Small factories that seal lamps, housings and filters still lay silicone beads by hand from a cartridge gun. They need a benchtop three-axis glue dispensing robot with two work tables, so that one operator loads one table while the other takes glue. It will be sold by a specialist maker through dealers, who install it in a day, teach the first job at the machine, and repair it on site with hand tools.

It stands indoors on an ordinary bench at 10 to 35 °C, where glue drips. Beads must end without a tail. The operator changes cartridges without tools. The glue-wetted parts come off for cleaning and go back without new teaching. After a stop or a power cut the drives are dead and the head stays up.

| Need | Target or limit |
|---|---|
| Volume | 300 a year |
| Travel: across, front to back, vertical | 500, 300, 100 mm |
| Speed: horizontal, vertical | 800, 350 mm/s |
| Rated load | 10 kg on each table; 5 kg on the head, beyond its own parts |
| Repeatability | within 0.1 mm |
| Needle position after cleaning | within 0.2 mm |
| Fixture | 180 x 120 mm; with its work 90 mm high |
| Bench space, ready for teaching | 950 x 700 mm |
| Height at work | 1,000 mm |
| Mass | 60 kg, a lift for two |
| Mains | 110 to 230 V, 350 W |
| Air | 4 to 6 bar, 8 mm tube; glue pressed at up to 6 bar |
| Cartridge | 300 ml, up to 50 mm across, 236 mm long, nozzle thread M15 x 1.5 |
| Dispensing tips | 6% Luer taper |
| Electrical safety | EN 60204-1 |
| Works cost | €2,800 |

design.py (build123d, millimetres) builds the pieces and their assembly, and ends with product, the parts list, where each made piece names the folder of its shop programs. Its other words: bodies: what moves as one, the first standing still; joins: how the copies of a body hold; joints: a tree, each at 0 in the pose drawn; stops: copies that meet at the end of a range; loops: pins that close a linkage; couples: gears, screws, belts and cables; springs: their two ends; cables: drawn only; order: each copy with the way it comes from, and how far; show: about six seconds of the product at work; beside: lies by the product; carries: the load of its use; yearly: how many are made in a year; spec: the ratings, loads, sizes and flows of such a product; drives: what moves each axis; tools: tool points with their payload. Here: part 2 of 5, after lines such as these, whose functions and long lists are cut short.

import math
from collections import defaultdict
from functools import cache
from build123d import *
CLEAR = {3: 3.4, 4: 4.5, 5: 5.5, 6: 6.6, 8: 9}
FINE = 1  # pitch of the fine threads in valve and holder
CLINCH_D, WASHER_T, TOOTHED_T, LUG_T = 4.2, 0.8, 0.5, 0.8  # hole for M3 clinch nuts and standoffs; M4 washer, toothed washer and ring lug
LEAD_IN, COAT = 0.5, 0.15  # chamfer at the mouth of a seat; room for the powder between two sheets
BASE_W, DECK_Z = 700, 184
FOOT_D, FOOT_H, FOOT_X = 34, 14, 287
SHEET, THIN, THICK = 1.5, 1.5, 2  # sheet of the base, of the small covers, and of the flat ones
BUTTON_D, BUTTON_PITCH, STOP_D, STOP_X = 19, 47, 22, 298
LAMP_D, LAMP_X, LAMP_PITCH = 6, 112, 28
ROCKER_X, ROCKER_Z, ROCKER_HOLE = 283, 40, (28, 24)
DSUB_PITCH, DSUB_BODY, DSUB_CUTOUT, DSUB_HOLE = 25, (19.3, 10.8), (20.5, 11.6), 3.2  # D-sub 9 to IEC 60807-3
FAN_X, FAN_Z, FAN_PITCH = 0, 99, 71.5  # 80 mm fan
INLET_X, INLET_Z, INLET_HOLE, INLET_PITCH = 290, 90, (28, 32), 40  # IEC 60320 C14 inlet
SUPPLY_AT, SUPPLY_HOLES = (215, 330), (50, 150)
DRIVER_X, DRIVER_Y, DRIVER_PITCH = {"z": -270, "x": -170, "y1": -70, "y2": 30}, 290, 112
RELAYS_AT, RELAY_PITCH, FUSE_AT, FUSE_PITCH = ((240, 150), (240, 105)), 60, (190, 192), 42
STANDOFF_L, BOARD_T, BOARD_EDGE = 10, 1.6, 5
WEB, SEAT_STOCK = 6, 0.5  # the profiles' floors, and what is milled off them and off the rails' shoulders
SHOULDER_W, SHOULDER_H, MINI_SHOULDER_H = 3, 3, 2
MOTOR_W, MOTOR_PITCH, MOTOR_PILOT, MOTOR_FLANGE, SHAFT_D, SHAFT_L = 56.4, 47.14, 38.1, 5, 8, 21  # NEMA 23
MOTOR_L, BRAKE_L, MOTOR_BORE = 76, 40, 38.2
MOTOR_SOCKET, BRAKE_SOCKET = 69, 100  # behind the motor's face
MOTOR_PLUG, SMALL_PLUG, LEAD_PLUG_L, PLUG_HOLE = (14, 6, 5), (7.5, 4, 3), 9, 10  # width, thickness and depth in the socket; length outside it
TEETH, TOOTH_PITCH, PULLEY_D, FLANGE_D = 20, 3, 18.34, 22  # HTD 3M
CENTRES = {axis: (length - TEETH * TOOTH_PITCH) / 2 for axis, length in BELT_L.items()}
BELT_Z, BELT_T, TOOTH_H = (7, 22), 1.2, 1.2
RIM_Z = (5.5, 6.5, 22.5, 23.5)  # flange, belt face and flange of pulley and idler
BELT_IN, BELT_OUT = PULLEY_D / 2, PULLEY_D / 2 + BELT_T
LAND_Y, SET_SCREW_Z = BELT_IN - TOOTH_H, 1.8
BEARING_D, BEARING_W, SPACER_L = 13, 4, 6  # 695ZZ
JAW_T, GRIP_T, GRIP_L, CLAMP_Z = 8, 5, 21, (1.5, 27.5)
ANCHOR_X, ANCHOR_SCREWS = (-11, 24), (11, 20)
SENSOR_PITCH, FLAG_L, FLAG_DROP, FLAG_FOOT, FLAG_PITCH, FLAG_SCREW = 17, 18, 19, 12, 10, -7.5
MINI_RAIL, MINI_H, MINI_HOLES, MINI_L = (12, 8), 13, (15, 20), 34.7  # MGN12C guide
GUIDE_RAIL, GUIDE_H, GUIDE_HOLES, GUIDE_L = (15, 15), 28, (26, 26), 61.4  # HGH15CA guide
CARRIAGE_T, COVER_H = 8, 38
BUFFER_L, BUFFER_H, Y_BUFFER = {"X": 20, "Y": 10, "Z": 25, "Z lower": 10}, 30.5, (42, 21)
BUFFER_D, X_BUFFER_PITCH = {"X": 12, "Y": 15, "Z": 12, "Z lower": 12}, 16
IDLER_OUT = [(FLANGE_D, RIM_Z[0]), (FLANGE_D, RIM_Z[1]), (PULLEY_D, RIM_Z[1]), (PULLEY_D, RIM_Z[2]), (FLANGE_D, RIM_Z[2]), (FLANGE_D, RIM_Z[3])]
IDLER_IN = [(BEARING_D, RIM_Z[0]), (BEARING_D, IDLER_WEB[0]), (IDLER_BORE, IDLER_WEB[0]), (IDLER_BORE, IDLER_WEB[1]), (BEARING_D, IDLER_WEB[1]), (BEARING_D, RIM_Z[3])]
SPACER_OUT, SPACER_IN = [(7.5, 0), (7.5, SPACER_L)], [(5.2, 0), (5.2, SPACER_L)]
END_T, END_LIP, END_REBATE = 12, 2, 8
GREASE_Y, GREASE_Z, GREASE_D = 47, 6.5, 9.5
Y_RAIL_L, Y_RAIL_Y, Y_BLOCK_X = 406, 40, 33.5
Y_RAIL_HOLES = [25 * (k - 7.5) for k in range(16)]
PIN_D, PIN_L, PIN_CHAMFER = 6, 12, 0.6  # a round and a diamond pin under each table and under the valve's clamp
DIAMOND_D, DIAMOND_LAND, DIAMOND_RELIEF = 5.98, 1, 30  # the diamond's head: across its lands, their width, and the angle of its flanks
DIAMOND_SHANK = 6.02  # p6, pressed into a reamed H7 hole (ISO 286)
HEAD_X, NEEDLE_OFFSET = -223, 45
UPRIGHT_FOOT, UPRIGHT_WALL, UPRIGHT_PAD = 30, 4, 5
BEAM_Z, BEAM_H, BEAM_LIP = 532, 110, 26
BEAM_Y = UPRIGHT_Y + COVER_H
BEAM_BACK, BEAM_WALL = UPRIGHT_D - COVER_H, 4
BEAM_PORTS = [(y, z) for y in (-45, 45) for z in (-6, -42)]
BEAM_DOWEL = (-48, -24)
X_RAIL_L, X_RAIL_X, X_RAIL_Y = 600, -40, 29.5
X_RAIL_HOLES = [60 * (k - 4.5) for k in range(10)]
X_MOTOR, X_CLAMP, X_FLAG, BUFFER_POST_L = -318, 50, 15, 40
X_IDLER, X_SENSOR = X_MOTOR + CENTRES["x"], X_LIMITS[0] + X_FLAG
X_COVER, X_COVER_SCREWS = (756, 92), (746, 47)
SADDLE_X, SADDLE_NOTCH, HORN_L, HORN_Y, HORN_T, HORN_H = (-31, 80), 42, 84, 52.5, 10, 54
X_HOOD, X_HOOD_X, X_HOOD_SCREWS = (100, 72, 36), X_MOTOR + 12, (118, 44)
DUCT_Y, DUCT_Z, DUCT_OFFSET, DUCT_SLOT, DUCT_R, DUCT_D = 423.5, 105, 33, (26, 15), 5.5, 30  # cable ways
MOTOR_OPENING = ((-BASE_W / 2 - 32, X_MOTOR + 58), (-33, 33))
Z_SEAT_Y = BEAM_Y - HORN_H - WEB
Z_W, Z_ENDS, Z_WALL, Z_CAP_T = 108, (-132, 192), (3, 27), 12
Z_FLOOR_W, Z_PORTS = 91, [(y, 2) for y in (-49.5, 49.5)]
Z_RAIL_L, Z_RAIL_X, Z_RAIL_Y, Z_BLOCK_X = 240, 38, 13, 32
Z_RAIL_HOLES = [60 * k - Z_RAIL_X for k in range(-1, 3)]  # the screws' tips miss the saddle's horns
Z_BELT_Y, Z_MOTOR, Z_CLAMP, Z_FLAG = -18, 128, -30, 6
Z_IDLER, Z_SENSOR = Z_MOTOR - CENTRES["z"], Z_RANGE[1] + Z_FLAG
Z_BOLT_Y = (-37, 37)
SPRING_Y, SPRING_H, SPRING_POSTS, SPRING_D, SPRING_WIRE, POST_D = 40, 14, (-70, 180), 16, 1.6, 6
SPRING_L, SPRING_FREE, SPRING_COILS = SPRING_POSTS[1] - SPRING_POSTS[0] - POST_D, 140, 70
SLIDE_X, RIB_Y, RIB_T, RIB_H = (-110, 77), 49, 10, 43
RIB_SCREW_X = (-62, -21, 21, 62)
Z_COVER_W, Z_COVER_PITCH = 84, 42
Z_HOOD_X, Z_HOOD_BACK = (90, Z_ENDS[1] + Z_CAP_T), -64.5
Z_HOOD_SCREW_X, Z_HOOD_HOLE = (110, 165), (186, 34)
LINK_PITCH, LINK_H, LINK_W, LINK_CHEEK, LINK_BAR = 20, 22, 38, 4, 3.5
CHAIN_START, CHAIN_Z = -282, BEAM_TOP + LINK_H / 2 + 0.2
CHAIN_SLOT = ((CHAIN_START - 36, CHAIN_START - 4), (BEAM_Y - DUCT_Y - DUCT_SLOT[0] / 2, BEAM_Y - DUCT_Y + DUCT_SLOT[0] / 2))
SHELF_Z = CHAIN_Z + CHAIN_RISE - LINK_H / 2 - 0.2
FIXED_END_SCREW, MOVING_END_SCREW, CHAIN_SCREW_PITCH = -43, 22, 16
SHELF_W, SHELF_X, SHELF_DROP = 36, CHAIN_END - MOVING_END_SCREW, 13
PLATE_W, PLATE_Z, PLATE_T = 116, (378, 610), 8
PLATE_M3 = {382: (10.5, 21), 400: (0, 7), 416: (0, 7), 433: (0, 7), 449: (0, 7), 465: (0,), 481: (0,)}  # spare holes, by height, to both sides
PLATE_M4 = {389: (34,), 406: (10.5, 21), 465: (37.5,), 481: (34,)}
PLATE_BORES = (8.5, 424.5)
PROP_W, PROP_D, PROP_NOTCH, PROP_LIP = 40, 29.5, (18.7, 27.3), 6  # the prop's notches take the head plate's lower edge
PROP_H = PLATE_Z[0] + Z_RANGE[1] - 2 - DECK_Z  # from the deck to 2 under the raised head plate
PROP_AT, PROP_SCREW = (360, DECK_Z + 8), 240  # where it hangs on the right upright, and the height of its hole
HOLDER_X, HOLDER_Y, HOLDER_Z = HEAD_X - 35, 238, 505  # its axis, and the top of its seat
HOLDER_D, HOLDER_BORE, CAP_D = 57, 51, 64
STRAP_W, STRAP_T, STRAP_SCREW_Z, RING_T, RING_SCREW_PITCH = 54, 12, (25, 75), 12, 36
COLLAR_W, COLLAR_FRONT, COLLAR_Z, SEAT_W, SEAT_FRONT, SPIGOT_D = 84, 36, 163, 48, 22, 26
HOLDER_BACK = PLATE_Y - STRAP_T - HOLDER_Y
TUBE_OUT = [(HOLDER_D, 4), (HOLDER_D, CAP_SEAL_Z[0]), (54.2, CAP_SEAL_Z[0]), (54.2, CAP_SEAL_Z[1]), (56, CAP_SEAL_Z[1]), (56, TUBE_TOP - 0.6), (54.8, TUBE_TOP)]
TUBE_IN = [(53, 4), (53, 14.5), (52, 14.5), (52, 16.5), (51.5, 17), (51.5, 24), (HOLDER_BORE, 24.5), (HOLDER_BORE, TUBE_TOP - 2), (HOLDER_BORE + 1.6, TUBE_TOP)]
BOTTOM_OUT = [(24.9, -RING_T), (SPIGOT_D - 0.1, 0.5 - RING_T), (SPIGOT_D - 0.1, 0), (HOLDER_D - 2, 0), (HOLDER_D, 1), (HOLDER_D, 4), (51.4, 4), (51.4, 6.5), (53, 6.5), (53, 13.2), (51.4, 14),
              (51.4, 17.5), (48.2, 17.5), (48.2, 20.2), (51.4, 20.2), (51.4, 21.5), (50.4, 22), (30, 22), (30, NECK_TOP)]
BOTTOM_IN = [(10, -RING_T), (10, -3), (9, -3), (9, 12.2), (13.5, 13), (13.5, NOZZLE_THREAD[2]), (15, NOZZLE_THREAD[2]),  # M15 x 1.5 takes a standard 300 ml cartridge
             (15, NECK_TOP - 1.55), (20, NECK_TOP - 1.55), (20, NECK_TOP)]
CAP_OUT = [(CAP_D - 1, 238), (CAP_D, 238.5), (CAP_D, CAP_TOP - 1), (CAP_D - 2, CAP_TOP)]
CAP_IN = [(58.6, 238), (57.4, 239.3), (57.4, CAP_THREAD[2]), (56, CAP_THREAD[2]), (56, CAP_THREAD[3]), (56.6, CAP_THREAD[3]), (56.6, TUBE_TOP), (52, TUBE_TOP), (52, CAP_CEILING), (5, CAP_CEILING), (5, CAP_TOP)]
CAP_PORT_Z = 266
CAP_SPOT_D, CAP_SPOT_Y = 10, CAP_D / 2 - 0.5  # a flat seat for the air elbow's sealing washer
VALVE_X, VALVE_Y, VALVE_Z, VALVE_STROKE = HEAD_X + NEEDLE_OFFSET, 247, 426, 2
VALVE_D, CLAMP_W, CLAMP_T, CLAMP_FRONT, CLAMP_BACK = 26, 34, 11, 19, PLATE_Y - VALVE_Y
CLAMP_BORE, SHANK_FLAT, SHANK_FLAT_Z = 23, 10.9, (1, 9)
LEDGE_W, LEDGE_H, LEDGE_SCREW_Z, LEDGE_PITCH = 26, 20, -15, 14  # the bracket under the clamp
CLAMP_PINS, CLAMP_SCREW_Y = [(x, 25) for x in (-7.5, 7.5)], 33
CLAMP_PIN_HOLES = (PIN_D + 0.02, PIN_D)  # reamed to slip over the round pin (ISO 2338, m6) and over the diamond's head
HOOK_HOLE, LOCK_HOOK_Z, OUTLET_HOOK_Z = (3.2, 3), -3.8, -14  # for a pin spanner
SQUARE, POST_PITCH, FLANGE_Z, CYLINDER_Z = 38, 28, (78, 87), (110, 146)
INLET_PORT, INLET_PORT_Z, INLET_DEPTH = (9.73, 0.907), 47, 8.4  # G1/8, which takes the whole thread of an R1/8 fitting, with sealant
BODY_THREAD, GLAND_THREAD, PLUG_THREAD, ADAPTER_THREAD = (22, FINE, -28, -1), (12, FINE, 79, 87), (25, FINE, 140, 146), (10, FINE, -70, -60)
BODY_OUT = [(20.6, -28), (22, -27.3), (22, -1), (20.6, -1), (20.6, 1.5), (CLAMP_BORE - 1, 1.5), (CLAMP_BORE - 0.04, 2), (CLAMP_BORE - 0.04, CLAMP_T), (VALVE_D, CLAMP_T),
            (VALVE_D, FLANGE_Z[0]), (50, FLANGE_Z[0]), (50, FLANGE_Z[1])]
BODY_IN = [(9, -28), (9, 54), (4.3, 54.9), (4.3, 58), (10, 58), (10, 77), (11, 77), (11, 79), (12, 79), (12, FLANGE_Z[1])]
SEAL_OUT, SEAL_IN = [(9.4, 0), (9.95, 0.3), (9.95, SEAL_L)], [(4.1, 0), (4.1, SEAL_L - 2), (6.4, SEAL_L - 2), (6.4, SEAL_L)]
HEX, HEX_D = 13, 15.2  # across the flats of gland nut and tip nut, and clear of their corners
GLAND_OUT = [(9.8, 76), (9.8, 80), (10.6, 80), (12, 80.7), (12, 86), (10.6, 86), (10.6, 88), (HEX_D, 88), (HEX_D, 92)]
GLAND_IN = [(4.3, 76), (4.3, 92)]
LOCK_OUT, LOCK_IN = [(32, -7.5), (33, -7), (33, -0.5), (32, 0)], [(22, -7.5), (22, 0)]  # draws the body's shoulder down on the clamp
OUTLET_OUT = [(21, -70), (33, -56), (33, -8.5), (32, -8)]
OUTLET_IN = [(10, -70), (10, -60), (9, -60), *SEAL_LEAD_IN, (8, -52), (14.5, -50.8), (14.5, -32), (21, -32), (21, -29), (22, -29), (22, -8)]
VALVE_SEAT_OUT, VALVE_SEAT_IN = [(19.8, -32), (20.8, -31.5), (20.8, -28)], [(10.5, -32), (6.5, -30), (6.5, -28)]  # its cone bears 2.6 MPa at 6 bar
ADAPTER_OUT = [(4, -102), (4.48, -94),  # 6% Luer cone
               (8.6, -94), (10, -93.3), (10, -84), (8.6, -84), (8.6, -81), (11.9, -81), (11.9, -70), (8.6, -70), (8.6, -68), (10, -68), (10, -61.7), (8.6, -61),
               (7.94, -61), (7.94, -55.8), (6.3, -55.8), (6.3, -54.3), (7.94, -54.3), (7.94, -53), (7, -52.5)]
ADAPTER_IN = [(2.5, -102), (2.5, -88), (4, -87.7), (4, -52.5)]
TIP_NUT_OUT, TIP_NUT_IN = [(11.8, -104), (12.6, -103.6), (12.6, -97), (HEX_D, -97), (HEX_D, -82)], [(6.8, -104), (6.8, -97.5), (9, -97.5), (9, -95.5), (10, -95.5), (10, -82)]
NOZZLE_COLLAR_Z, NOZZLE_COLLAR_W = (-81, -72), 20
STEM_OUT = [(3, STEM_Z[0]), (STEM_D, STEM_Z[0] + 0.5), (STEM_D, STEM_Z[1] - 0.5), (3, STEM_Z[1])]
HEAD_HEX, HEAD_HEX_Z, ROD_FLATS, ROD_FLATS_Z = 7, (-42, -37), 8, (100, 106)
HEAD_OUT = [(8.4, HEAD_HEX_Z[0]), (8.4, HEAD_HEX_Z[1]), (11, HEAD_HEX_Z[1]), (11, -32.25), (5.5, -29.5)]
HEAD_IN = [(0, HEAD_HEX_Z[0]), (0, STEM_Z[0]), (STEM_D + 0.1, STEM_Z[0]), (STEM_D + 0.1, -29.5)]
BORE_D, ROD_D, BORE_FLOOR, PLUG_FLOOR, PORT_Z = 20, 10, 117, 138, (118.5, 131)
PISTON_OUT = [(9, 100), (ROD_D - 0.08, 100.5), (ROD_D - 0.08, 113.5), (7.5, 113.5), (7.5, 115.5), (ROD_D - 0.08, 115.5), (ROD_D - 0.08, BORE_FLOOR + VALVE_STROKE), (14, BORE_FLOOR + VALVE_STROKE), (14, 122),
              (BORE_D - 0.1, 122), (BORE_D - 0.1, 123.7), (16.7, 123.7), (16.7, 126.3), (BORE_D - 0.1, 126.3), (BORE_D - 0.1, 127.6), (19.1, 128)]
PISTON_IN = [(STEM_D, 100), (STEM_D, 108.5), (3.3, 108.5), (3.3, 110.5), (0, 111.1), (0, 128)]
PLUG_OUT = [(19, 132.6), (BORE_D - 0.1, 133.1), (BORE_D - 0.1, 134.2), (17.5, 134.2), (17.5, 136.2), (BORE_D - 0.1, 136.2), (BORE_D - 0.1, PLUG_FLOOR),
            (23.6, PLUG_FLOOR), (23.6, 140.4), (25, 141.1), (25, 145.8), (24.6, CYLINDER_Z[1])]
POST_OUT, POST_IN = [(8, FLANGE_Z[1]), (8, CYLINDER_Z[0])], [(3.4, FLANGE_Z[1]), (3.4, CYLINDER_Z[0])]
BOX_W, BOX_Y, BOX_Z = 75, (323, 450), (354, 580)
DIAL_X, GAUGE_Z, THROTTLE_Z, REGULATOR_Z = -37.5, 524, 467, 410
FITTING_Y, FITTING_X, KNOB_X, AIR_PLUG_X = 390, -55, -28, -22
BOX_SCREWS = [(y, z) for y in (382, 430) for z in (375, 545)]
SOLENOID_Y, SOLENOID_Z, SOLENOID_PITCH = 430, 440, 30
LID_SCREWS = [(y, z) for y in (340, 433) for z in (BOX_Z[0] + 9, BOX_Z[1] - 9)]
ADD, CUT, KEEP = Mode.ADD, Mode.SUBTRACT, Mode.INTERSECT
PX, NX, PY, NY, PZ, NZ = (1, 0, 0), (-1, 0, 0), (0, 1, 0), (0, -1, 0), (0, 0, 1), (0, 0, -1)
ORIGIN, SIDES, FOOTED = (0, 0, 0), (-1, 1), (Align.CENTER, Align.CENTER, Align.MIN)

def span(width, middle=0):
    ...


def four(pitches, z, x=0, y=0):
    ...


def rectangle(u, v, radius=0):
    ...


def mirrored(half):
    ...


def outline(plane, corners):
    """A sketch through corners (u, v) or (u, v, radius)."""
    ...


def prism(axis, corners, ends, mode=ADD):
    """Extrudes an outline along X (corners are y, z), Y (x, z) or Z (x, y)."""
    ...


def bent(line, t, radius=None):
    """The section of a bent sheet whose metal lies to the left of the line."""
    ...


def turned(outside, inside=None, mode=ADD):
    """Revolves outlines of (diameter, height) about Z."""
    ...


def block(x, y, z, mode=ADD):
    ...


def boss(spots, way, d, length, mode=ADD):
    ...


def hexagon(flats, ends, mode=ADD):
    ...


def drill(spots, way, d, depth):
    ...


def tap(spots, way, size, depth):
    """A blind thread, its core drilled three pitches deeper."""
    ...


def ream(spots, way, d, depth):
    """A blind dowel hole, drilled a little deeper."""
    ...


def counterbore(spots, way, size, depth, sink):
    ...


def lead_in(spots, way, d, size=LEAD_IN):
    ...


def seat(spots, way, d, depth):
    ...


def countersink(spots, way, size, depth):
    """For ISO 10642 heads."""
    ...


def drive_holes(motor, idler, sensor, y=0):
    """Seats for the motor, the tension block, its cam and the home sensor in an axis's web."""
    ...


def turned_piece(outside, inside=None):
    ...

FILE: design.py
def beam_section(stock=0):
    """An open chamber for rails and belt before a closed one for stiffness, motor and cables."""
    with BuildSketch() as sketch:
        with Locations((0, (BEAM_LIP - BEAM_BACK) / 2)):
            RectangleRounded(BEAM_H, BEAM_LIP + BEAM_BACK, 1)
        with Locations((0, BEAM_LIP + SHOULDER_H)):
            RectangleRounded(BEAM_H - 12, 2 * BEAM_LIP, 1, mode=CUT)
        with Locations((0, SHOULDER_H + stock)):
            Rectangle(2 * (X_RAIL_Y - stock) + GUIDE_RAIL[0], 2 * SHOULDER_H, mode=CUT)
        with Locations((0, (BEAM_WALL - BEAM_BACK - WEB) / 2)):
            RectangleRounded(BEAM_H - 2 * BEAM_WALL, BEAM_BACK - WEB - BEAM_WALL, 1, mode=CUT)
        for u, h in BEAM_PORTS:
            with Locations((u + math.copysign(1.5, u), h + math.copysign(1.5, h + BEAM_BACK / 2))):
                RectangleRounded(14, 14, 2)
        with Locations(BEAM_DOWEL):
            RectangleRounded(11, 11, 2)
        with Locations(*BEAM_PORTS):
            Circle(2.5, mode=CUT)
    return sketch.sketch


@cache
def make_beam():
    with BuildPart() as part:
        extrude(Plane.YZ * beam_section(), BASE_W / 2, both=True)
        for s in SIDES:
            drill([(s * BASE_W / 2, u, h) for u, h in BEAM_PORTS], (-s, 0, 0), 6, 18)
            ream([(s * BASE_W / 2, *BEAM_DOWEL)], (-s, 0, 0), 5, 10)
        drive_holes(X_MOTOR, X_IDLER, (X_SENSOR, 0))
        drill([(X_RAIL_X + x, s * X_RAIL_Y, 0) for x in X_RAIL_HOLES for s in SIDES], NZ, 4, WEB)
        prism("Z", rectangle(*MOTOR_OPENING, 5.5), (-BEAM_BACK, BEAM_WALL - BEAM_BACK), CUT)
        drill(four(X_HOOD_SCREWS, -BEAM_BACK, X_HOOD_X)[2:], PZ, 3, BEAM_WALL)
        prism("Y", rectangle(*CHAIN_SLOT, DUCT_R), (BEAM_H / 2 - BEAM_WALL - 0.5, BEAM_H / 2), CUT)
        drill([(CHAIN_START + FIXED_END_SCREW, BEAM_H / 2, h) for h in span(CHAIN_SCREW_PITCH, BEAM_Y - DUCT_Y)], NY, 3, BEAM_WALL)
    return part.part


@cache
def make_x_cover():
    with BuildPart() as part:
        prism("Z", rectangle(span(X_COVER[0]), span(X_COVER[1]), 1), (0, THICK))
        drill(four(X_COVER_SCREWS, 0), PZ, 3.8, THICK)
    return part.part


@cache
def make_x_hood():
    """Covers the X motor and its plug where they stand out behind the beam."""
    length, width, depth = X_HOOD
    ear = X_HOOD_SCREWS[0] / 2 + 6
    with BuildPart() as part:
        prism("Y", bent([(-ear, -THIN), (-length / 2, -THIN), (-length / 2, -depth), (length / 2, -depth), (length / 2, -THIN), (ear, -THIN)], THIN), span(width - 4 * THIN - 1))
        prism("X", bent([(-width / 2, -0.3), (-width / 2, -depth), (width / 2, -depth), (width / 2, -0.3)], THIN), span(length - 4 * THIN - 1))
        drill(four(X_HOOD_SCREWS, 0), NZ, 3.8, THIN)
    return part.part


def carriage_holes(blocks, clamp, flag, belt_y, side):
    """Screws for the guide blocks, the belt anchor and the flag in the X saddle or the Z slide."""
    top = GUIDE_H + CARRIAGE_T
    anchor = [(x, belt_y + side * (BELT_OUT + JAW_T / 2), top) for x in (clamp + side * v for v in ANCHOR_SCREWS)]
    counterbore([p for x, y in blocks for p in four(GUIDE_HOLES, top, x, y)] + anchor, NZ, 4, CARRIAGE_T, 4.4)
    drill([(x, belt_y + side * FLAG_SCREW, top) for x in span(FLAG_PITCH, flag)], NZ, 3, CARRIAGE_T)


@cache
def make_x_saddle():
    """Two horns reach round the cover and carry the Z body; the left buffers meet the floor of a notch."""
    (left, right), horn = SADDLE_X, HORN_L / 2
    waist, tip, notch = X_COVER[1] / 2, HORN_Y + HORN_T / 2, SADDLE_NOTCH / 2
    half = [(right, waist, 3), (horn, waist, 8), (horn, tip, 0), (-horn, tip, 0), (-horn, notch, 3), (left, notch, 7)]
    with BuildPart() as part:
        prism("Z", half + [(x, -y, r) for x, y, r in reversed(half)], (GUIDE_H, HORN_H))
        block((-horn, right), span(2 * HORN_Y - HORN_T), (GUIDE_H + CARRIAGE_T, HORN_H), CUT)
        carriage_holes([(0, s * X_RAIL_Y) for s in SIDES], X_CLAMP, X_FLAG, 0, 1)
        tap([(-u, s * HORN_Y, HORN_H) for u in Z_BOLT_Y for s in SIDES], NZ, 5, 12)
    return part.part


# ================================================================ Z unit
def z_section(stock=0):
    (wall, height), rail_edge = Z_WALL, Z_RAIL_Y + GUIDE_RAIL[0] / 2
    with BuildSketch() as sketch:
        add(outline(Plane.XY, mirrored([(Z_W / 2, -WEB, 0.5), (Z_W / 2, height, 1), (Z_W / 2 - wall, height, 1), (Z_W / 2 - wall, 6, 1), (Z_FLOOR_W / 2, 6, 2), (Z_FLOOR_W / 2, stock)])))
        add(outline(Plane.XY, rectangle((rail_edge - stock, rail_edge + SHOULDER_W), (-1, SHOULDER_H))))
    return sketch.sketch


@cache
def make_z_body():
    with BuildPart() as part:
        extrude(Plane.YZ.offset(Z_ENDS[0]) * z_section(), Z_ENDS[1] - Z_ENDS[0])
        for end, way in zip(Z_ENDS, (PX, NX)):
            tap([(end, u, h) for u, h in Z_PORTS], way, 3, 9)
        drive_holes(Z_MOTOR, Z_IDLER, (Z_SENSOR, Z_BELT_Y), Z_BELT_Y)
        drill([(Z_RAIL_X + x, Z_RAIL_Y, 0) for x in Z_RAIL_HOLES] + [(SPRING_POSTS[1], SPRING_Y, 0)], NZ, 4, WEB)
        countersink([(s * HORN_Y, u, 0) for u in Z_BOLT_Y for s in SIDES], NZ, 5, WEB)
        for s in SIDES:
            tap([(x, s * Z_W / 2, -WEB / 2) for x in Z_HOOD_SCREW_X], (0, -s, 0), 3, 5.5)
    return part.part


@cache
def make_z_cap():
    """Closes either end of the Z body and takes the cover's screws and a buffer."""
    with BuildPart() as part:
        prism("X", rectangle(span(Z_W), (-WEB, COVER_H), 1), (0, Z_CAP_T))
        counterbore([(Z_CAP_T, u, h) for u, h in Z_PORTS], NX, 3, Z_CAP_T, 3.5)
        tap([(0, 0, BUFFER_H)], PX, 4, 7)
        tap([(Z_CAP_T / 2, u, COVER_H) for u in span(Z_COVER_PITCH)], NZ, 3, 6)
    return part.part


@cache
def make_z_cover():
    length = Z_ENDS[1] - Z_ENDS[0]
    with BuildPart() as part:
        prism("Z", rectangle(span(length + 2 * Z_CAP_T), span(Z_COVER_W), 1), (0, THIN))
        drill(four((length + Z_CAP_T, Z_COVER_PITCH), 0), PZ, CLEAR[3], THIN)
    return part.part


@cache
def make_z_slide():
    """Two ribs pass the cover and carry the head plate."""
    with BuildPart() as part:
        prism("Z", rectangle(SLIDE_X, span(2 * RIB_Y + RIB_T), 2), (GUIDE_H, RIB_H))
        block(SLIDE_X, span(2 * RIB_Y - RIB_T), (GUIDE_H + CARRIAGE_T, RIB_H), CUT)
        carriage_holes([(s * Z_BLOCK_X, Z_RAIL_Y) for s in SIDES], Z_CLAMP, Z_FLAG, Z_BELT_Y, -1)
        drill([(SPRING_POSTS[0], SPRING_Y, GUIDE_H)], PZ, 4, CARRIAGE_T)
        drill([(x, s * RIB_Y, RIB_H) for x in RIB_SCREW_X for s in SIDES], NZ, 4, RIB_H - GUIDE_H)
    return part.part


SHELF_SCREWS = [(SHELF_Z - BEAM_Z - SHELF_DROP, HEAD_X - x) for x in span(20, SHELF_X)]


@cache
def make_z_hood():
    """Covers the Z motor; its sides lap the Z body."""
    low, high = Z_HOOD_X
    half = Z_W / 2 + THIN
    with BuildPart() as part:
        prism("X", bent([(-half, 3), (-half, Z_HOOD_BACK), (half, Z_HOOD_BACK), (half, 3)], THIN), (low + 2 * THIN + 0.5, high - 2 * THIN - 0.5))
        prism("Y", bent([(low, -WEB - 0.5), (low, Z_HOOD_BACK), (high, Z_HOOD_BACK), (high, -WEB - 0.5)], THIN), span(Z_W - 2 * THIN - 1))
        drill([(x, -half, -WEB / 2) for x in Z_HOOD_SCREW_X], PY, CLEAR[3], 2 * half)
        drill([(*spot, Z_HOOD_BACK) for spot in SHELF_SCREWS], PZ, 3, THIN)
        drill([(*Z_HOOD_HOLE, Z_HOOD_BACK)], PZ, 16, THIN)
        prism("Z", rectangle(span(MOTOR_W + 2.6, Z_MOTOR), span(MOTOR_W + 2.6, Z_BELT_Y), 3), (Z_HOOD_BACK, Z_HOOD_BACK + THIN), CUT)  # for the brake
    return part.part


@cache
def make_chain_bracket():
    """A shelf behind the Z hood for the chain's moving end."""
    reach = DUCT_Y - Z_SEAT_Y + Z_HOOD_BACK
    with BuildPart() as part:
        prism("X", bent([(reach + LINK_W / 2, 0), (0, 0), (0, -SHELF_DROP - 7)], THICK), span(SHELF_W))
        drill([(x, 0, -SHELF_DROP) for x in span(20)], PY, CLEAR[3], THICK)
        drill([(0, y, 0) for y in span(CHAIN_SCREW_PITCH, reach)], NZ, CLINCH_D, THICK)
    return part.part


# ================================================================ head
@cache
def make_head_plate():
    """Drawn lying: y is the height above the bench, z points to the front."""
    def spare(rows):
        return [(x, y, 0) for y, offsets in rows.items() for x in sorted({s * v for v in offsets for s in SIDES})]

    with BuildPart() as part:
        prism("Z", rectangle(span(PLATE_W), PLATE_Z, 3), (0, PLATE_T))
        drill(spare(PLATE_M3), PZ, 3, PLATE_T)
        drill(spare(PLATE_M4), PZ, 4, PLATE_T)
        counterbore([(s * RIB_Y, BEAM_Z + t, PLATE_T) for s in SIDES for t in RIB_SCREW_X] + [(s * PLATE_BORES[0], PLATE_BORES[1], PLATE_T) for s in SIDES], NZ, 4, PLATE_T, 4.4)
        drill([(HOLDER_X - HEAD_X, HOLDER_Z + z, 0) for z in STRAP_SCREW_Z], PZ, 5, PLATE_T)
        countersink([(x, VALVE_Z + LEDGE_SCREW_Z, 0) for x in span(LEDGE_PITCH, VALVE_X - HEAD_X)], PZ, 4, PLATE_T)
    return part.part


@cache
def make_head_prop():
    """Stands on the deck between the tables and holds the raised head, should its belt break."""
    half = PROP_W / 2
    with BuildPart() as part:
        prism("Z", bent([(-half, PROP_D), (-half, 0), (half, 0), (half, PROP_D)], THICK), (0, PROP_H + PROP_LIP))
        block(span(PROP_W), PROP_NOTCH, (PROP_H, PROP_H + PROP_LIP), CUT)
        block(span(PROP_W), (PROP_NOTCH[1], PROP_D), (0, PROP_H - 8), CUT)  # passes the Z cover's screws
        drill([(0, 0, PROP_SCREW)], PY, CLEAR[3], THICK)
    return part.part


RING_SCREWS = [(x, z) for x in span(RING_SCREW_PITCH) for z in (-RING_T / 2, COLLAR_Z + RING_T / 2)]


@cache
def make_holder_bar():
    """Joins collar and seat, and stands on the head plate."""
    with BuildPart() as part:
        prism("Y", rectangle(span(STRAP_W), (-RING_T, COLLAR_Z + RING_T), 1), (0, STRAP_T))
        counterbore([(x, STRAP_T, z) for x, z in RING_SCREWS], NY, 4, STRAP_T, 4.4)
        counterbore([(0, 0, z) for z in STRAP_SCREW_Z], PY, 5, STRAP_T, 7.5)
    return part.part


@cache
def make_holder_collar():
    with BuildPart() as part:
        prism("Z", rectangle(span(COLLAR_W), (-COLLAR_FRONT, HOLDER_BACK), 8), (0, RING_T))
        seat([(0, 0, RING_T)], NZ, HOLDER_D + 0.3, RING_T)
        drill([(0, -COLLAR_FRONT, RING_T / 2)], PY, 4, 10)
        tap([(x, HOLDER_BACK, RING_T / 2) for x in span(RING_SCREW_PITCH)], NY, 4, 10)
    return part.part


@cache
def make_holder_seat():
    with BuildPart() as part:
        prism("Z", mirrored([(SEAT_W / 2, -SEAT_FRONT, 5), (SEAT_W / 2, HOLDER_BACK)]), (-RING_T, 0))
        seat([ORIGIN], NZ, SPIGOT_D, RING_T)
        drill([(-SEAT_W / 2, 0, -RING_T / 2)], PX, 4, SEAT_W)
        tap([(x, HOLDER_BACK, -RING_T / 2) for x in span(RING_SCREW_PITCH)], NY, 4, 10)
    return part.part


@cache
def make_holder_tube():
    return turned_piece(TUBE_OUT, TUBE_IN)


@cache
def make_holder_bottom():
    return turned_piece(BOTTOM_OUT, BOTTOM_IN)


@cache
def make_holder_cap():
    with BuildPart() as part:
        turned(CAP_OUT, CAP_IN)
        drill([(0, CAP_D / 2, CAP_PORT_Z)], NY, CAP_SPOT_D, CAP_D / 2 - CAP_SPOT_Y)
        drill([(0, CAP_SPOT_Y, CAP_PORT_Z)], NY, 5, 4.5)  # M5 air port at the rear
        drill([(0, CAP_D / 2, CAP_PORT_Z)], NY, 4.2, 8)
    return part.part


@cache
def make_valve_bracket():
    """Stays on the head plate. Valve and clamp lift off its two pins for cleaning, and come back to the same place."""
    with BuildPart() as part:
        prism("Z", rectangle(span(LEDGE_W), (CLAMP_FRONT, CLAMP_BACK), 1), (-LEDGE_H, 0))
        ream([(*spot, 0) for spot in CLAMP_PINS], NZ, PIN_D, PIN_L / 2)
        tap([(0, CLAMP_SCREW_Y, 0)], NZ, 5, 11)
        tap([(x, CLAMP_BACK, LEDGE_SCREW_Z) for x in span(LEDGE_PITCH)], NY, 4, 10)
    return part.part


@cache
def make_valve_clamp():
    """Is squeezed between the body's shoulder and the lock ring; its front screw bears on a flat, and so aims the inlet."""
    half, tail = CLAMP_W / 2, LEDGE_W / 2
    with BuildPart() as part:
        prism("Z", mirrored([(tail, -CLAMP_FRONT), (half, 4 - CLAMP_FRONT), (half, CLAMP_BACK - 16), (tail, CLAMP_BACK - 12, 7), (tail, CLAMP_BACK - 0.5)]), (0, CLAMP_T))
        drill([ORIGIN], PZ, CLAMP_BORE, CLAMP_T)
        lead_in([(0, 0, CLAMP_T)], NZ, CLAMP_BORE, 0.3)
        drill([(0, -CLAMP_FRONT, CLAMP_T / 2)], PY, 4, 10)
        for spot, d in zip(CLAMP_PINS, CLAMP_PIN_HOLES):
            drill([(*spot, 0)], PZ, d, CLAMP_T)
        drill([(0, CLAMP_SCREW_Y, 0)], PZ, CLEAR[5], CLAMP_T)
    return part.part


@cache
def make_valve_body():
    """Glue chamber below, seal stack above, and a square flange for the posts."""
    port = [(0, -VALVE_D / 2, INLET_PORT_Z)]
    with BuildPart() as part:
        turned(BODY_OUT, BODY_IN)
        block(span(SQUARE), span(SQUARE), (BODY_OUT[0][1], FLANGE_Z[1]), KEEP)
        drill(four((POST_PITCH, POST_PITCH), FLANGE_Z[0]), PZ, 3, FLANGE_Z[1] - FLANGE_Z[0])
        drill(port, PY, INLET_PORT[0], INLET_DEPTH)
        drill(port, PY, 8.8, INLET_DEPTH + 3)
        block(span(CLAMP_BORE), (-CLAMP_BORE / 2, -SHANK_FLAT), SHANK_FLAT_Z, CUT)
    return part.part


@cache
def make_valve_cylinder():
    """Double acting, 20 bore, with two M5 ports on its left."""
    low, high = CYLINDER_Z
    with BuildPart() as part:
        with BuildSketch(Plane.XY.offset(low)):
            RectangleRounded(SQUARE, SQUARE, 3)
            with GridLocations(14, SQUARE, 2, 2):
                Rectangle(3.5, 3, mode=CUT)
        extrude(amount=high - low)
        for d, floor in ((PLUG_THREAD[0], PLUG_THREAD[2]), (PLUG_THREAD[0] - FINE, PLUG_FLOOR)):
            drill([(0, 0, high)], NZ, d, high - floor)
        seat([(0, 0, PLUG_FLOOR)], NZ, BORE_D, PLUG_FLOOR - BORE_FLOOR)
        seat([(0, 0, BORE_FLOOR)], NZ, ROD_D, BORE_FLOOR - low)
        counterbore(four((POST_PITCH, POST_PITCH), high), NZ, 3, high - low, 21)
        tap([(-SQUARE / 2, 0, z) for z in PORT_Z], PX, 5, 4.5)
        drill([(-SQUARE / 2, 0, z) for z in PORT_Z], PX, 2, 10)
    return part.part


@cache
def make_cylinder_plug():
    with BuildPart() as part:
        turned(PLUG_OUT)
        drill([(x, 0, CYLINDER_Z[1]) for x in span(14)], NZ, 3.2, 4)  # for a pin spanner
    return part.part


@cache
def make_valve_post():
    return turned_piece(POST_OUT, POST_IN)


@cache
def make_piston():
    """A spanner holds the rod's flats while the stem is screwed in to set the stroke, and while its nut is jammed."""
    with BuildPart() as part:
        turned(PISTON_OUT, PISTON_IN)
        for s in SIDES:
            block((s * ROD_FLATS / 2, s * ROD_D), span(ROD_D), ROD_FLATS_Z, CUT)
    return part.part


@cache
def make_stem():
    return turned_piece(STEM_OUT)


@cache
def make_stem_head():
    """Its blind bore is silver-brazed to the stem; a socket on its hexagon turns both."""
    with BuildPart() as part:
        turned(HEAD_OUT[2:])
        hexagon(HEAD_HEX, HEAD_HEX_Z)
        turned(HEAD_IN[2:], mode=CUT)
    return part.part


@cache
def make_valve_seat():
    return turned_piece(VALVE_SEAT_OUT, VALVE_SEAT_IN)


@cache
def make_seal_housing():
    return turned_piece(SEAL_OUT, SEAL_IN)


def hexagon_piece(outside, inside):
    with BuildPart() as part:
        turned(outside, inside)
        hexagon(HEX, (outside[0][1], outside[-1][1]), KEEP)
    return part.part


@cache
def make_gland_nut():
    return hexagon_piece(GLAND_OUT, GLAND_IN)


@cache
def make_tip_adapter():
    return turned_piece(ADAPTER_OUT, ADAPTER_IN)


@cache
def make_tip_nut():
    """Draws the tip's flange onto the cone, and holds it against the glue's pressure."""
    return hexagon_piece(TIP_NUT_OUT, TIP_NUT_IN)


def ring_nut(outside, inside, hook_z):
    with BuildPart() as part:
        turned(outside, inside)
        drill([(0, max(outside)[0] / 2, hook_z)], NY, *HOOK_HOLE)
    return part.part


@cache
def make_lock_ring():
    return ring_nut(LOCK_OUT, LOCK_IN, LOCK_HOOK_Z)


@cache
def make_outlet_cap():
    return ring_nut(OUTLET_OUT, OUTLET_IN, OUTLET_HOOK_Z)


@cache
def make_nozzle_collar():
    """With its thumbscrews, the handle by which the tip adapter is screwed in."""
    with BuildPart() as part:
        block(span(NOZZLE_COLLAR_W), span(NOZZLE_COLLAR_W), NOZZLE_COLLAR_Z)
        chamfer(part.edges().filter_by(Axis.Z), 4)
        drill([(0, 0, NOZZLE_COLLAR_Z[0])], PZ, 12.1, 10)
        drill([(-NOZZLE_COLLAR_W / 2, 0, sum(NOZZLE_COLLAR_Z) / 2)], PX, 3, NOZZLE_COLLAR_W)
    return part.part


# ================================================================ air box; x counts from the upright's outer face
@cache
def make_air_box():
    """Back, top and bottom, with two lips for the cover's screws."""
    (low, high), left = BOX_Z, THIN + COAT - BOX_W
    with BuildPart() as part:
        prism("Y", bent([(left, low + 15), (left, low), (0, low), (0, high), (left, high), (left, high - 15)], THIN), (BOX_Y[0] + THIN + 1, BOX_Y[1] - THIN - 1))
        drill([(FITTING_X, FITTING_Y, high), (KNOB_X, FITTING_Y, high)], NZ, 12.3, THIN)
        drill([(FITTING_X, FITTING_Y, low), (AIR_PLUG_X, FITTING_Y, low)], PZ, 12.3, THIN)
        drill([(left, y, z) for y, z in LID_SCREWS], PX, CLINCH_D, THIN)
        drill([(0, y, z) for y, z in BOX_SCREWS], NX, CLEAR[4], THIN)
        drill([(0, SOLENOID_Y, z) for z in span(SOLENOID_PITCH, SOLENOID_Z)], NX, CLEAR[3], THIN)
        prism("X", rectangle(span(DUCT_SLOT[0] + 3, DUCT_Y), span(DUCT_SLOT[1] + 3, BEAM_Z + DUCT_OFFSET), DUCT_R), (-THIN, 0), CUT)
    return part.part


@cache
def make_air_box_cover():
    front, back = BOX_Y
    with BuildPart() as part:
        prism("Z", bent([(-0.5, back), (-BOX_W, back), (-BOX_W, front), (-0.5, front)], THIN), BOX_Z)
        for z, d in ((GAUGE_Z, 42.4), (THROTTLE_Z, 12.3), (REGULATOR_Z, 34.4)):
            drill([(DIAL_X, front, z)], PY, d, THIN)
        drill([(-BOX_W, y, z) for y, z in LID_SCREWS], PX, 3.8, THIN)
    return part.part


# ================================================================ standard parts
CAP_HEAD, BUTTON_HEAD = {3: (5.5, 2.5), 4: (7, 3), 5: (8.5, 4), 6: (10, 5)}, {3: (5.7, 2), 4: (7.6, 2.5), 5: (9.5, 3)}  # head, key

def shank(d, length):
    return [(0.76 * d, -length), (d, 0.12 * d - length)]


@cache
def make_cap_screw(d, length):
    head, key = CAP_HEAD[d]
    with BuildPart() as part:
        turned([*shank(d, length), (d, 0), (head, 0), (head, d)])
        hexagon(key, (0.45 * d, d), CUT)
    return part.part


@cache
def make_button_screw(d, length):
    head, key = BUTTON_HEAD[d]
    with BuildPart() as part:
        turned([*shank(d, length), (d, 0), (head, 0), (head, 0.08 * d), (0.9 * head, 0.22 * d), (0.45 * head, 0.55 * d)])
        hexagon(key, (0.2 * d, d), CUT)
    return part.part


@cache
def make_sunk_screw(d, length):
    with BuildPart() as part:
        turned([*shank(d, length), (d, -0.62 * d), (2.24 * d, 0)])
        hexagon(BUTTON_HEAD[d][1], (-0.44 * d, 0), CUT)
    return part.part


@cache
def make_pan_screw(d, length):
    with BuildPart() as part:
        turned([*shank(d, length), (d, 0), (5.6, 0), (5.6, 1.1), (3.2, 2.4)])
        block(span(3), span(0.7), (1, 3), CUT)
        block(span(0.7), span(3), (1, 3), CUT)
    return part.part


@cache
def make_set_screw(d, length):
    with BuildPart() as part:
        turned([*shank(d, length), (d, 0)])
        hexagon(d / 2, (-2, 0), CUT)
    return part.part


def nut(d, flats, height):
    with BuildPart() as part:
        hexagon(flats, (0, height))
        drill([ORIGIN], PZ, d, height)
    return part.part


def ring(bore, d, ends):
    return turned_piece([(d, z) for z in ends], [(bore, z) for z in ends])


@cache
def make_o_ring(bore, cord):
    with BuildPart() as part:
        Torus((bore + cord) / 2, cord / 2)
    return part.part


@cache
def make_nut():
    return nut(4, 7, 3.2)


@cache
def make_small_nut():
    return nut(3, 5.5, 2.4)


@cache
def make_lock_nut():
    with BuildPart() as part:
        hexagon(5.5, (0, 2.4))
        turned([(5.2, 2.4), (4.4, 4)])
        drill([ORIGIN], PZ, 3, 4)
    return part.part


@cache
def make_clinch_nut():
    return turned_piece([(CLINCH_D, -0.9), (CLINCH_D, 0), (6.3, 0), (6.3, 1.5)], [(3, -0.9), (3, 1.5)])


@cache
def make_clinch_stud():
    return turned_piece([(3, 0), (3, 9.64), (2.3, 10)])


@cache
def make_washer():
    return ring(4.3, 9, (0, WASHER_T))


@cache
def make_toothed_washer():
    with BuildPart() as part:
        turned([(8, 0), (8, TOOTHED_T)], [(4.3, 0), (4.3, TOOTHED_T)])
        with PolarLocations(4, 11):
            Box(1.8, 0.5, TOOTHED_T, align=FOOTED, mode=CUT)
    return part.part


@cache
def make_locating_pin():
    return turned_piece([(PIN_D - 2 * PIN_CHAMFER, 0), (PIN_D, PIN_CHAMFER), (PIN_D, PIN_L - PIN_CHAMFER), (PIN_D - 2 * PIN_CHAMFER, PIN_L)])


@cache
def make_diamond_pin():
    """Its head bears on two lands, at +x and -x. Pressed in with them across the line to the round pin, it lets the holes' distance stray by 0.05 each way."""
    r, neck = PIN_D / 2, PIN_L / 2
    ridge = DIAMOND_LAND / 2 + r * math.tan(math.radians(DIAMOND_RELIEF))
    with BuildPart() as part:
        turned([(PIN_D - 2 * PIN_CHAMFER, 0), (DIAMOND_SHANK, PIN_CHAMFER), (DIAMOND_SHANK, neck), (DIAMOND_D, neck), (DIAMOND_D, PIN_L - PIN_CHAMFER), (DIAMOND_D - 2 * PIN_CHAMFER, PIN_L)])
        for s in SIDES:
            prism("Z", [(0, s * ridge), *mirrored([(r, s * DIAMOND_LAND / 2), (r, s * PIN_D)])], (neck, PIN_L), CUT)
    return part.part


@cache
def make_dowel():
    return turned_piece([(4, 0), (5, 0.5), (5, 15.5), (4, 16)])


@cache
def make_standoff():
    return ring(3, CLINCH_D, (0, STANDOFF_L))


@cache
def make_earth_stud():
    return turned_piece([(4, 0), (4, 11.5), (3.1, 12)])


@cache
def make_earth_lug():
    with BuildPart() as part:
        boss([ORIGIN], PZ, 9, LUG_T)
        block((-14, 0), span(4), (0, LUG_T))
        block((-16, -8), span(4), (0, 4))
        drill([ORIGIN], PZ, 4.3, 1)
    return part.part


@cache
def make_bearing_inner():
    return ring(5, 7.6, (0, BEARING_W))


@cache
def make_bearing_outer():
    return turned_piece([(BEARING_D, 0), (BEARING_D, BEARING_W)], [(10.8, 0), (10.8, 0.3), (7.7, 0.3), (7.7, BEARING_W - 0.3), (10.8, BEARING_W - 0.3), (10.8, BEARING_W)])


@cache
def make_foot():
    return turned_piece([(FOOT_D - 6, -FOOT_H), (FOOT_D, 3 - FOOT_H), (FOOT_D, 0), (8, 0), (8, 10)])


def buffer(name):
    d, length = BUFFER_D[name], BUFFER_L[name]
    return turned_piece([(4, -5), (4, 0), (d, 0), (d, length - 1), (d - 2, length)])


@cache
def make_x_buffer():
    return buffer("X")


@cache
def make_y_buffer():
    return buffer("Y")


@cache
def make_z_buffer():
    return buffer("Z")


@cache
def make_z_lower_buffer():
    return buffer("Z lower")


@cache
def make_buffer_post():
    """Carries a right X buffer over the idler."""
    with BuildPart() as part:
        hexagon(8, (0, BUFFER_POST_L))
        boss([ORIGIN], NZ, 4, 6)
        drill([(0, 0, BUFFER_POST_L)], NZ, 4, 9)
    return part.part


@cache
def make_hole_plug():
    """Shuts a hole in a Y end, through which the guide blocks are greased."""
    return turned_piece([(8, -END_T - 2), (GREASE_D + 1.4, -END_T), (GREASE_D, -END_T), (GREASE_D, 0), (16, 0), (16, 1), (13, 2)])


@cache
def make_grommet():
    return turned_piece([(15, -THIN - 2), (17.2, -THIN), (16, -THIN), (16, 0), (20, 0), (19, 1.2)], [(13, -THIN - 2), (13, 1.2)])


def edge_strip(size, wall):
    """Rubber strip laid round a slot, with a lip over each face of the wall."""
    for more, ends, mode in ((0, (-wall, 0), ADD), (0.6, (0, 0.8), ADD), (0.6, (-wall - 0.8, -wall), ADD), (-1.2, (-wall - 1, 1), CUT)):
        prism("Z", rectangle(span(size[0] + 2 * more), span(size[1] + 2 * more), DUCT_R + more), ends, mode)


@cache
def make_inner_grommet():
    with BuildPart() as part:
        edge_strip(DUCT_SLOT, UPRIGHT_PAD)
    return part.part


@cache
def make_outer_grommet():
    with BuildPart() as part:
        edge_strip(DUCT_SLOT, UPRIGHT_WALL)
    return part.part


@cache
def make_beam_grommet():
    """Its lower lip is trimmed beside the beam's screw ports."""
    length, width = (high - low for low, high in CHAIN_SLOT)
    with BuildPart() as part:
        edge_strip((length, width), BEAM_WALL)
        for y in span(width):
            block(span(length + 2), span(4.4, y), (-BEAM_WALL - 1, -BEAM_WALL), CUT)
    return part.part


# ================================================================ bought motion parts
def guide_section(width, height, play=0):
    half, groove = width / 2 + play, 0.7 * height
    return mirrored([(half, 0), (half, groove - 1.5), (half - 1.2, groove), (half, groove + 1.5), (half, height + play)])


def rail(width, height, length, holes, bore):
    with BuildPart() as part:
        prism("X", guide_section(width, height), span(length))
        drill([(x, 0, height) for x in holes], NZ, bore[0], height)
        drill([(x, 0, height) for x in holes], NZ, *bore[1:])
    return part.part


def guide_block(rail_size, length, width, heights, holes, thread):
    with BuildPart() as part:
        block(span(0.64 * length), span(width), heights)
        block(span(length), span(width - 1), (heights[0], heights[1] - 0.5))
        prism("X", guide_section(*rail_size, 0.03), span(length), CUT)
        drill(four(holes, heights[1]), NZ, *thread)
    return part.part


@cache
def make_y_rail():
    return rail(*MINI_RAIL, Y_RAIL_L, Y_RAIL_HOLES, (3.5, 6, 4.5))


@cache
def make_x_rail():
    return rail(*GUIDE_RAIL, X_RAIL_L, X_RAIL_HOLES, (4.5, 7.5, 5.3))


@cache
def make_z_rail():
    return rail(*GUIDE_RAIL, Z_RAIL_L, Z_RAIL_HOLES, (4.5, 7.5, 5.3))


@cache
def make_y_block():
    return guide_block(MINI_RAIL, MINI_L, 27, (3, MINI_H), MINI_HOLES, (3, 3.5))


@cache
def make_guide_block():
    return guide_block(GUIDE_RAIL, GUIDE_L, 34, (4.3, GUIDE_H), GUIDE_HOLES, (4, 5))


def keyed(size, v=0):
    """The section of a lead's plug; two cut corners key it."""
    u, half = size[0] / 2, size[1] / 2
    return mirrored([(u, v - half), (u, v + half - 1), (u - 1, v + half)])


def lead_plug(size):
    """0.04 tight in its socket."""
    with BuildPart() as part:
        prism("Z", keyed([v + 0.04 for v in size]), (-size[2], LEAD_PLUG_L))
    return part.part


@cache
def make_motor_plug():
    return lead_plug(MOTOR_PLUG)


@cache
def make_small_plug():
    return lead_plug(SMALL_PLUG)


def stator(length, sockets):
    with BuildPart() as part:
        prism("Z", rectangle(span(MOTOR_W), span(MOTOR_W), 4), (-length, 0))
        with BuildSketch(Plane.XY.offset(-MOTOR_FLANGE)), GridLocations(MOTOR_W, MOTOR_W, 2, 2):
            RectangleRounded(19, 19, 4.5)
        extrude(amount=-length, mode=CUT)
        boss([ORIGIN], PZ, MOTOR_PILOT, 1.6)
        drill(four((MOTOR_PITCH, MOTOR_PITCH), 0), NZ, 5, MOTOR_FLANGE)
        turned([(30.4, 11.9 - MOTOR_L), (30.4, -11.9), (SHAFT_D + 0.06, -11.9), (SHAFT_D + 0.06, 2)], mode=CUT)
        for depth, size in sockets.items():
            prism("X", keyed(size, -depth), (MOTOR_W / 2 - size[2], MOTOR_W / 2), CUT)
    return part.part


@cache
def make_motor():
    return stator(MOTOR_L, {MOTOR_SOCKET: MOTOR_PLUG})


@cache
def make_z_motor():
    """With a spring-applied brake on its tail, which holds 209 N at the belt whenever its 24 V is off."""
    return stator(MOTOR_L + BRAKE_L, {MOTOR_SOCKET: MOTOR_PLUG, BRAKE_SOCKET: SMALL_PLUG})


@cache
def make_rotor():
    with BuildPart() as part:
        turned([(30, 12 - MOTOR_L), (30, -12), (SHAFT_D, -12), (SHAFT_D, SHAFT_L - 0.5), (SHAFT_D - 1, SHAFT_L)])
        block((SHAFT_D / 2 - 0.5, SHAFT_D), span(SHAFT_D), (4, SHAFT_L), CUT)
    return part.part


def pulley_grooves():
    with Locations((0, 0, RIM_Z[1])), PolarLocations(PULLEY_D / 2 - 0.3, TEETH):
        Cylinder(0.95, RIM_Z[2] - RIM_Z[1], align=FOOTED, mode=CUT)


@cache
def make_pulley():
    with BuildPart() as part:
        turned([(18, -2), (18, RIM_Z[0]), *IDLER_OUT], [(SHAFT_D + 0.02, -2), (SHAFT_D + 0.02, RIM_Z[3])])
        pulley_grooves()
        drill([(0, 0, SET_SCREW_Z)], PX, 4, 10)
    return part.part


@cache
def make_idler():
    with BuildPart() as part:
        turned(IDLER_OUT, IDLER_IN)
        pulley_grooves()
    return part.part


@cache
def make_idler_spacer():
    return turned_piece(SPACER_OUT, SPACER_IN)


def belt(centres):
    """The back and cords of an endless belt."""  # its teeth, which mesh with pulley, idler and clamp, are left off
    with BuildPart() as part:
        with BuildSketch(Plane.XY.offset(BELT_Z[0])):
            SlotCenterToCenter(centres, 2 * BELT_OUT)
            SlotCenterToCenter(centres, 2 * BELT_IN, mode=CUT)
        extrude(amount=BELT_Z[1] - BELT_Z[0])
    return part.part


@cache
def make_x_belt():
    return belt(CENTRES["x"])


@cache
def make_y_belt():
    return belt(CENTRES["y"])


@cache
def make_z_belt():
    return belt(CENTRES["z"])


@cache
def make_home_sensor():
    with BuildPart() as part:
        block(span(24), span(13.4), (0, 3))
        block(span(6), span(13.4), (0, 12))
        block(span(6), span(6), (4, 12), CUT)
        prism("Z", [(v, u) for u, v in keyed(SMALL_PLUG)], (0, SMALL_PLUG[2]), CUT)
        drill([(x, 0, 0) for x in span(SENSOR_PITCH)], PZ, 3.2, 3)
    return part.part


@cache
def make_balance_spring():
    return ring(SPRING_D - 2 * SPRING_WIRE, SPRING_D, (0, SPRING_L))


@cache
def make_spring_post():
    with BuildPart() as part:
        turned([(4, -6), (4, 0), (POST_D, 0), (POST_D, SPRING_H - 1.5), (4, SPRING_H), (POST_D, SPRING_H + 1.5), (POST_D, 22)])
        hexagon(3, (19, 22), CUT)
    return part.part


# ================================================================ drag chain; a link runs from its holes at x = 0 to its pins, and bends toward +z
def cheeks(corners, holes=None, pins=None):
    inner, middle, outer = LINK_W / 2 - LINK_CHEEK, (LINK_W - LINK_CHEEK) / 2, LINK_W / 2
    for s in SIDES:
        out, back = (0, s, 0), (0, -s, 0)
        prism("Y", corners, sorted((s * inner, s * outer)))
        if holes is not None:
            drill([(holes, s * (middle + 0.1), 0)], back, LINK_PITCH - 0.1, LINK_CHEEK)
            boss([(holes, s * outer, 0)], back, LINK_PITCH - 0.5, LINK_CHEEK / 2 - 0.1)
            drill([(holes, s * outer, 0)], back, 6.2, LINK_CHEEK)
        if pins is not None:
            drill([(pins, s * (middle - 0.1), 0)], out, LINK_PITCH - 0.1, LINK_CHEEK)
            boss([(pins, s * inner, 0)], out, LINK_PITCH - 0.5, LINK_CHEEK / 2 - 0.1)
            boss([(pins, s * inner, 0)], out, 6, LINK_CHEEK / 2 + 0.9)


@cache
def make_chain_link():
    h, p = LINK_H / 2, LINK_PITCH
    with BuildPart() as part:
        cheeks([(0.6, -h), (p - 0.6, -h), (p - 0.3, 0), (p - 4.8, h), (4.8, h), (0.3, 0)], holes=0, pins=p)
        block(span(14, p / 2), span(LINK_W - 2 * LINK_CHEEK), (-h, LINK_BAR - h))
        block(span(10, p / 2), span(LINK_W - 2 * LINK_CHEEK), (h - LINK_BAR, h))
    return part.part


@cache
def make_chain_foot():
    """The fixed end; the cables dive through its open floor."""
    h, tail = LINK_H / 2, FIXED_END_SCREW - 5
    with BuildPart() as part:
        cheeks([(tail, -h - 0.2), (-0.6, -h - 0.2), (-0.3, 0), (-4.8, h), (tail + 8, h), (tail, 0)], pins=0)
        block((tail, tail + 10), span(LINK_W - 2 * LINK_CHEEK), (-h - 0.2, 2.8 - h))
        drill([(FIXED_END_SCREW, y, 0) for y in span(CHAIN_SCREW_PITCH)], NZ, CLEAR[3], LINK_H)
    return part.part


@cache
def make_chain_head():
    h, nose = LINK_H / 2, MOVING_END_SCREW + 8
    with BuildPart() as part:
        cheeks([(0.6, -h), (nose - 8, -h), (nose, 0), (nose, h + 0.2), (4.9, h + 0.2), (0.3, 0)], holes=0)
        block((nose - 16, nose), span(LINK_W - 2 * LINK_CHEEK), (h - 2.8, h + 0.2))
        drill([(MOVING_END_SCREW, y, 0) for y in span(CHAIN_SCREW_PITCH)], PZ, CLEAR[3], LINK_H)
    return part.part


# ================================================================ bought electrics; panel parts have the panel's face at z = 0 and their body below
BUTTON_OUT = [(16, -32), (16, -18), (BUTTON_D, -18), (BUTTON_D, 0), (23, 0), (23, 0.6), (19, 2), (16.6, 2), (16.6, 0.8), (15.6, 0.8), (15.6, 2.2)]


@cache
def make_push_button():
    return turned_piece(BUTTON_OUT)


@cache
def make_start_button():
    return turned_piece([*BUTTON_OUT, (12.4, 2.2), (12.4, 1.4), (11, 1.4), (11, 2.2)])


@cache
def make_button_nut():
    return nut(BUTTON_D, 22, 3)


@cache
def make_stop_switch():
    return turned_piece([(20, -34), (20, -14), (STOP_D, -14), (STOP_D, 0), (27, 0), (27, 9), (22, 11)], [(0, -34), (0, 0), (14, 0), (14, 11)])


@cache
def make_stop_mushroom():
    return turned_piece([(14, 4), (14, 15), (30, 15), (32, 16), (32, 23), (29, 26), (20, 28), (8, 29)])


@cache
def make_stop_nut():
    return nut(STOP_D, 27, 4)


@cache
def make_lamp():
    return turned_piece([(LAMP_D, -16), (LAMP_D, 0), (10, 0), (9, 1.5), (5, 1.5), (4, 3), (2, 3.6)])


@cache
def make_lamp_nut():
    return nut(LAMP_D, 8, 2)


@cache
def make_rocker_switch():
    w, h = ROCKER_HOLE
    with BuildPart() as part:
        block(span(w), span(h), (-22, 0))
        prism("Z", rectangle(span(32), span(29), 1), (0, 2.5))
        prism("Y", mirrored([(w / 2, -8), (w / 2 + 0.7, -SHEET)]), span(10))
        block(span(21), span(19), (-4, 3), CUT)
    return part.part


@cache
def make_rocker():
    with BuildPart() as part:
        prism("Y", [(-10.5, -4), (10.5, -4), (10.5, 6.5), (0, 3.5), (-10.5, 3)], span(19))
    return part.part


@cache
def make_mains_inlet():
    with BuildPart() as part:
        block(span(INLET_HOLE[0]), span(INLET_HOLE[1]), (-45, 0))
        prism("Z", rectangle(span(48), span(36), 4), (0, 3))
        prism("Z", mirrored([(12, -4), (12, 8), (8, 12)]), (-14, 3), CUT)
        for x, y in ((-7, 2), (0, 6), (7, 2)):
            block(span(2, x), span(4, y), (-14, 0))
        drill([(x, 0, 0) for x in span(INLET_PITCH)], PZ, CLEAR[3], 3)
    return part.part


@cache
def make_fan():
    with BuildPart() as part:
        prism("Z", rectangle(span(80), span(80), 4), (0, 25))
        drill([ORIGIN], PZ, 76, 25)
        boss([(0, 0, 2)], PZ, 32, 23)
        block(span(78), span(4), (22, 25))
        block(span(4), span(78), (22, 25))
        with Locations((0, 0, 11)), PolarLocations(25, 7):
            Box(23, 18, 1.2, rotation=(40, 0, 0))
        drill(four((FAN_PITCH, FAN_PITCH), 0), PZ, CLEAR[4], 25)
    return part.part


@cache
def make_power_supply():
    with BuildPart() as part:
        block(span(115), span(215), (0, 30))
        block(span(111), (-108, -90), (18, 30), CUT)
        with Locations((0, -99, 18)), GridLocations(9.5, 0, 10, 1):
            Box(1.2, 14, 7, align=FOOTED)
        drill([(0, 55, 30)], NZ, 58, 1)
        drill(four(SUPPLY_HOLES, 0), PZ, 4, 5)
    return part.part


@cache
def make_stepper_driver():
    with BuildPart() as part:
        block(span(75.5), span(118), (0, 4))
        block((-37.75, 26), span(102), (4, 34))
        for y, length in ((-32, 24), (20, 48)):
            block((26, 37.75), span(length, y), (4, 24))
        drill([(0, y, 0) for y in span(DRIVER_PITCH)], PZ, 3.6, 4)
    return part.part


@cache
def make_relay():
    with BuildPart() as part:
        block(span(RELAY_PITCH + 9), span(16), (0, 2))
        block(span(50), span(34), (0, 32))
        drill([(x, 0, 0) for x in span(RELAY_PITCH)], PZ, CLEAR[3], 2)
    return part.part


@cache
def make_fuse_holder():
    with BuildPart() as part:
        block(span(FUSE_PITCH + 8), span(14), (0, 2))
        block(span(32), span(14), (0, 14))
        block(span(19), span(5), (14, 26))
        drill([(x, 0, 0) for x in span(FUSE_PITCH)], PZ, CLEAR[3], 2)
    return part.part


def d_shell(play=0):
    return mirrored([(7.2 + play, -4 - play, 2), (8.4 + play, 4 + play, 2)])


@cache
def make_pendant_socket():
    with BuildPart() as part:
        prism("Z", rectangle(span(31), span(12.5), 1), (0, 1))
        prism("Z", d_shell(), (-9, 6.5))
        prism("Z", mirrored([(DSUB_BODY[0] / 2 - 1.5, -DSUB_BODY[1] / 2, 2), (DSUB_BODY[0] / 2 + 0.4, DSUB_BODY[1] / 2, 2)]), (-4.5, 0))
        drill([(x, 0, 0) for x in span(DSUB_PITCH)], PZ, DSUB_HOLE, 1)
    return part.part


@cache
def make_jack_post():
    with BuildPart() as part:
        hexagon(5, (0, 5))
        boss([ORIGIN], NZ, 3, 6)
    return part.part


PLUG_L, PLUG_SCREW_L = 30, 45
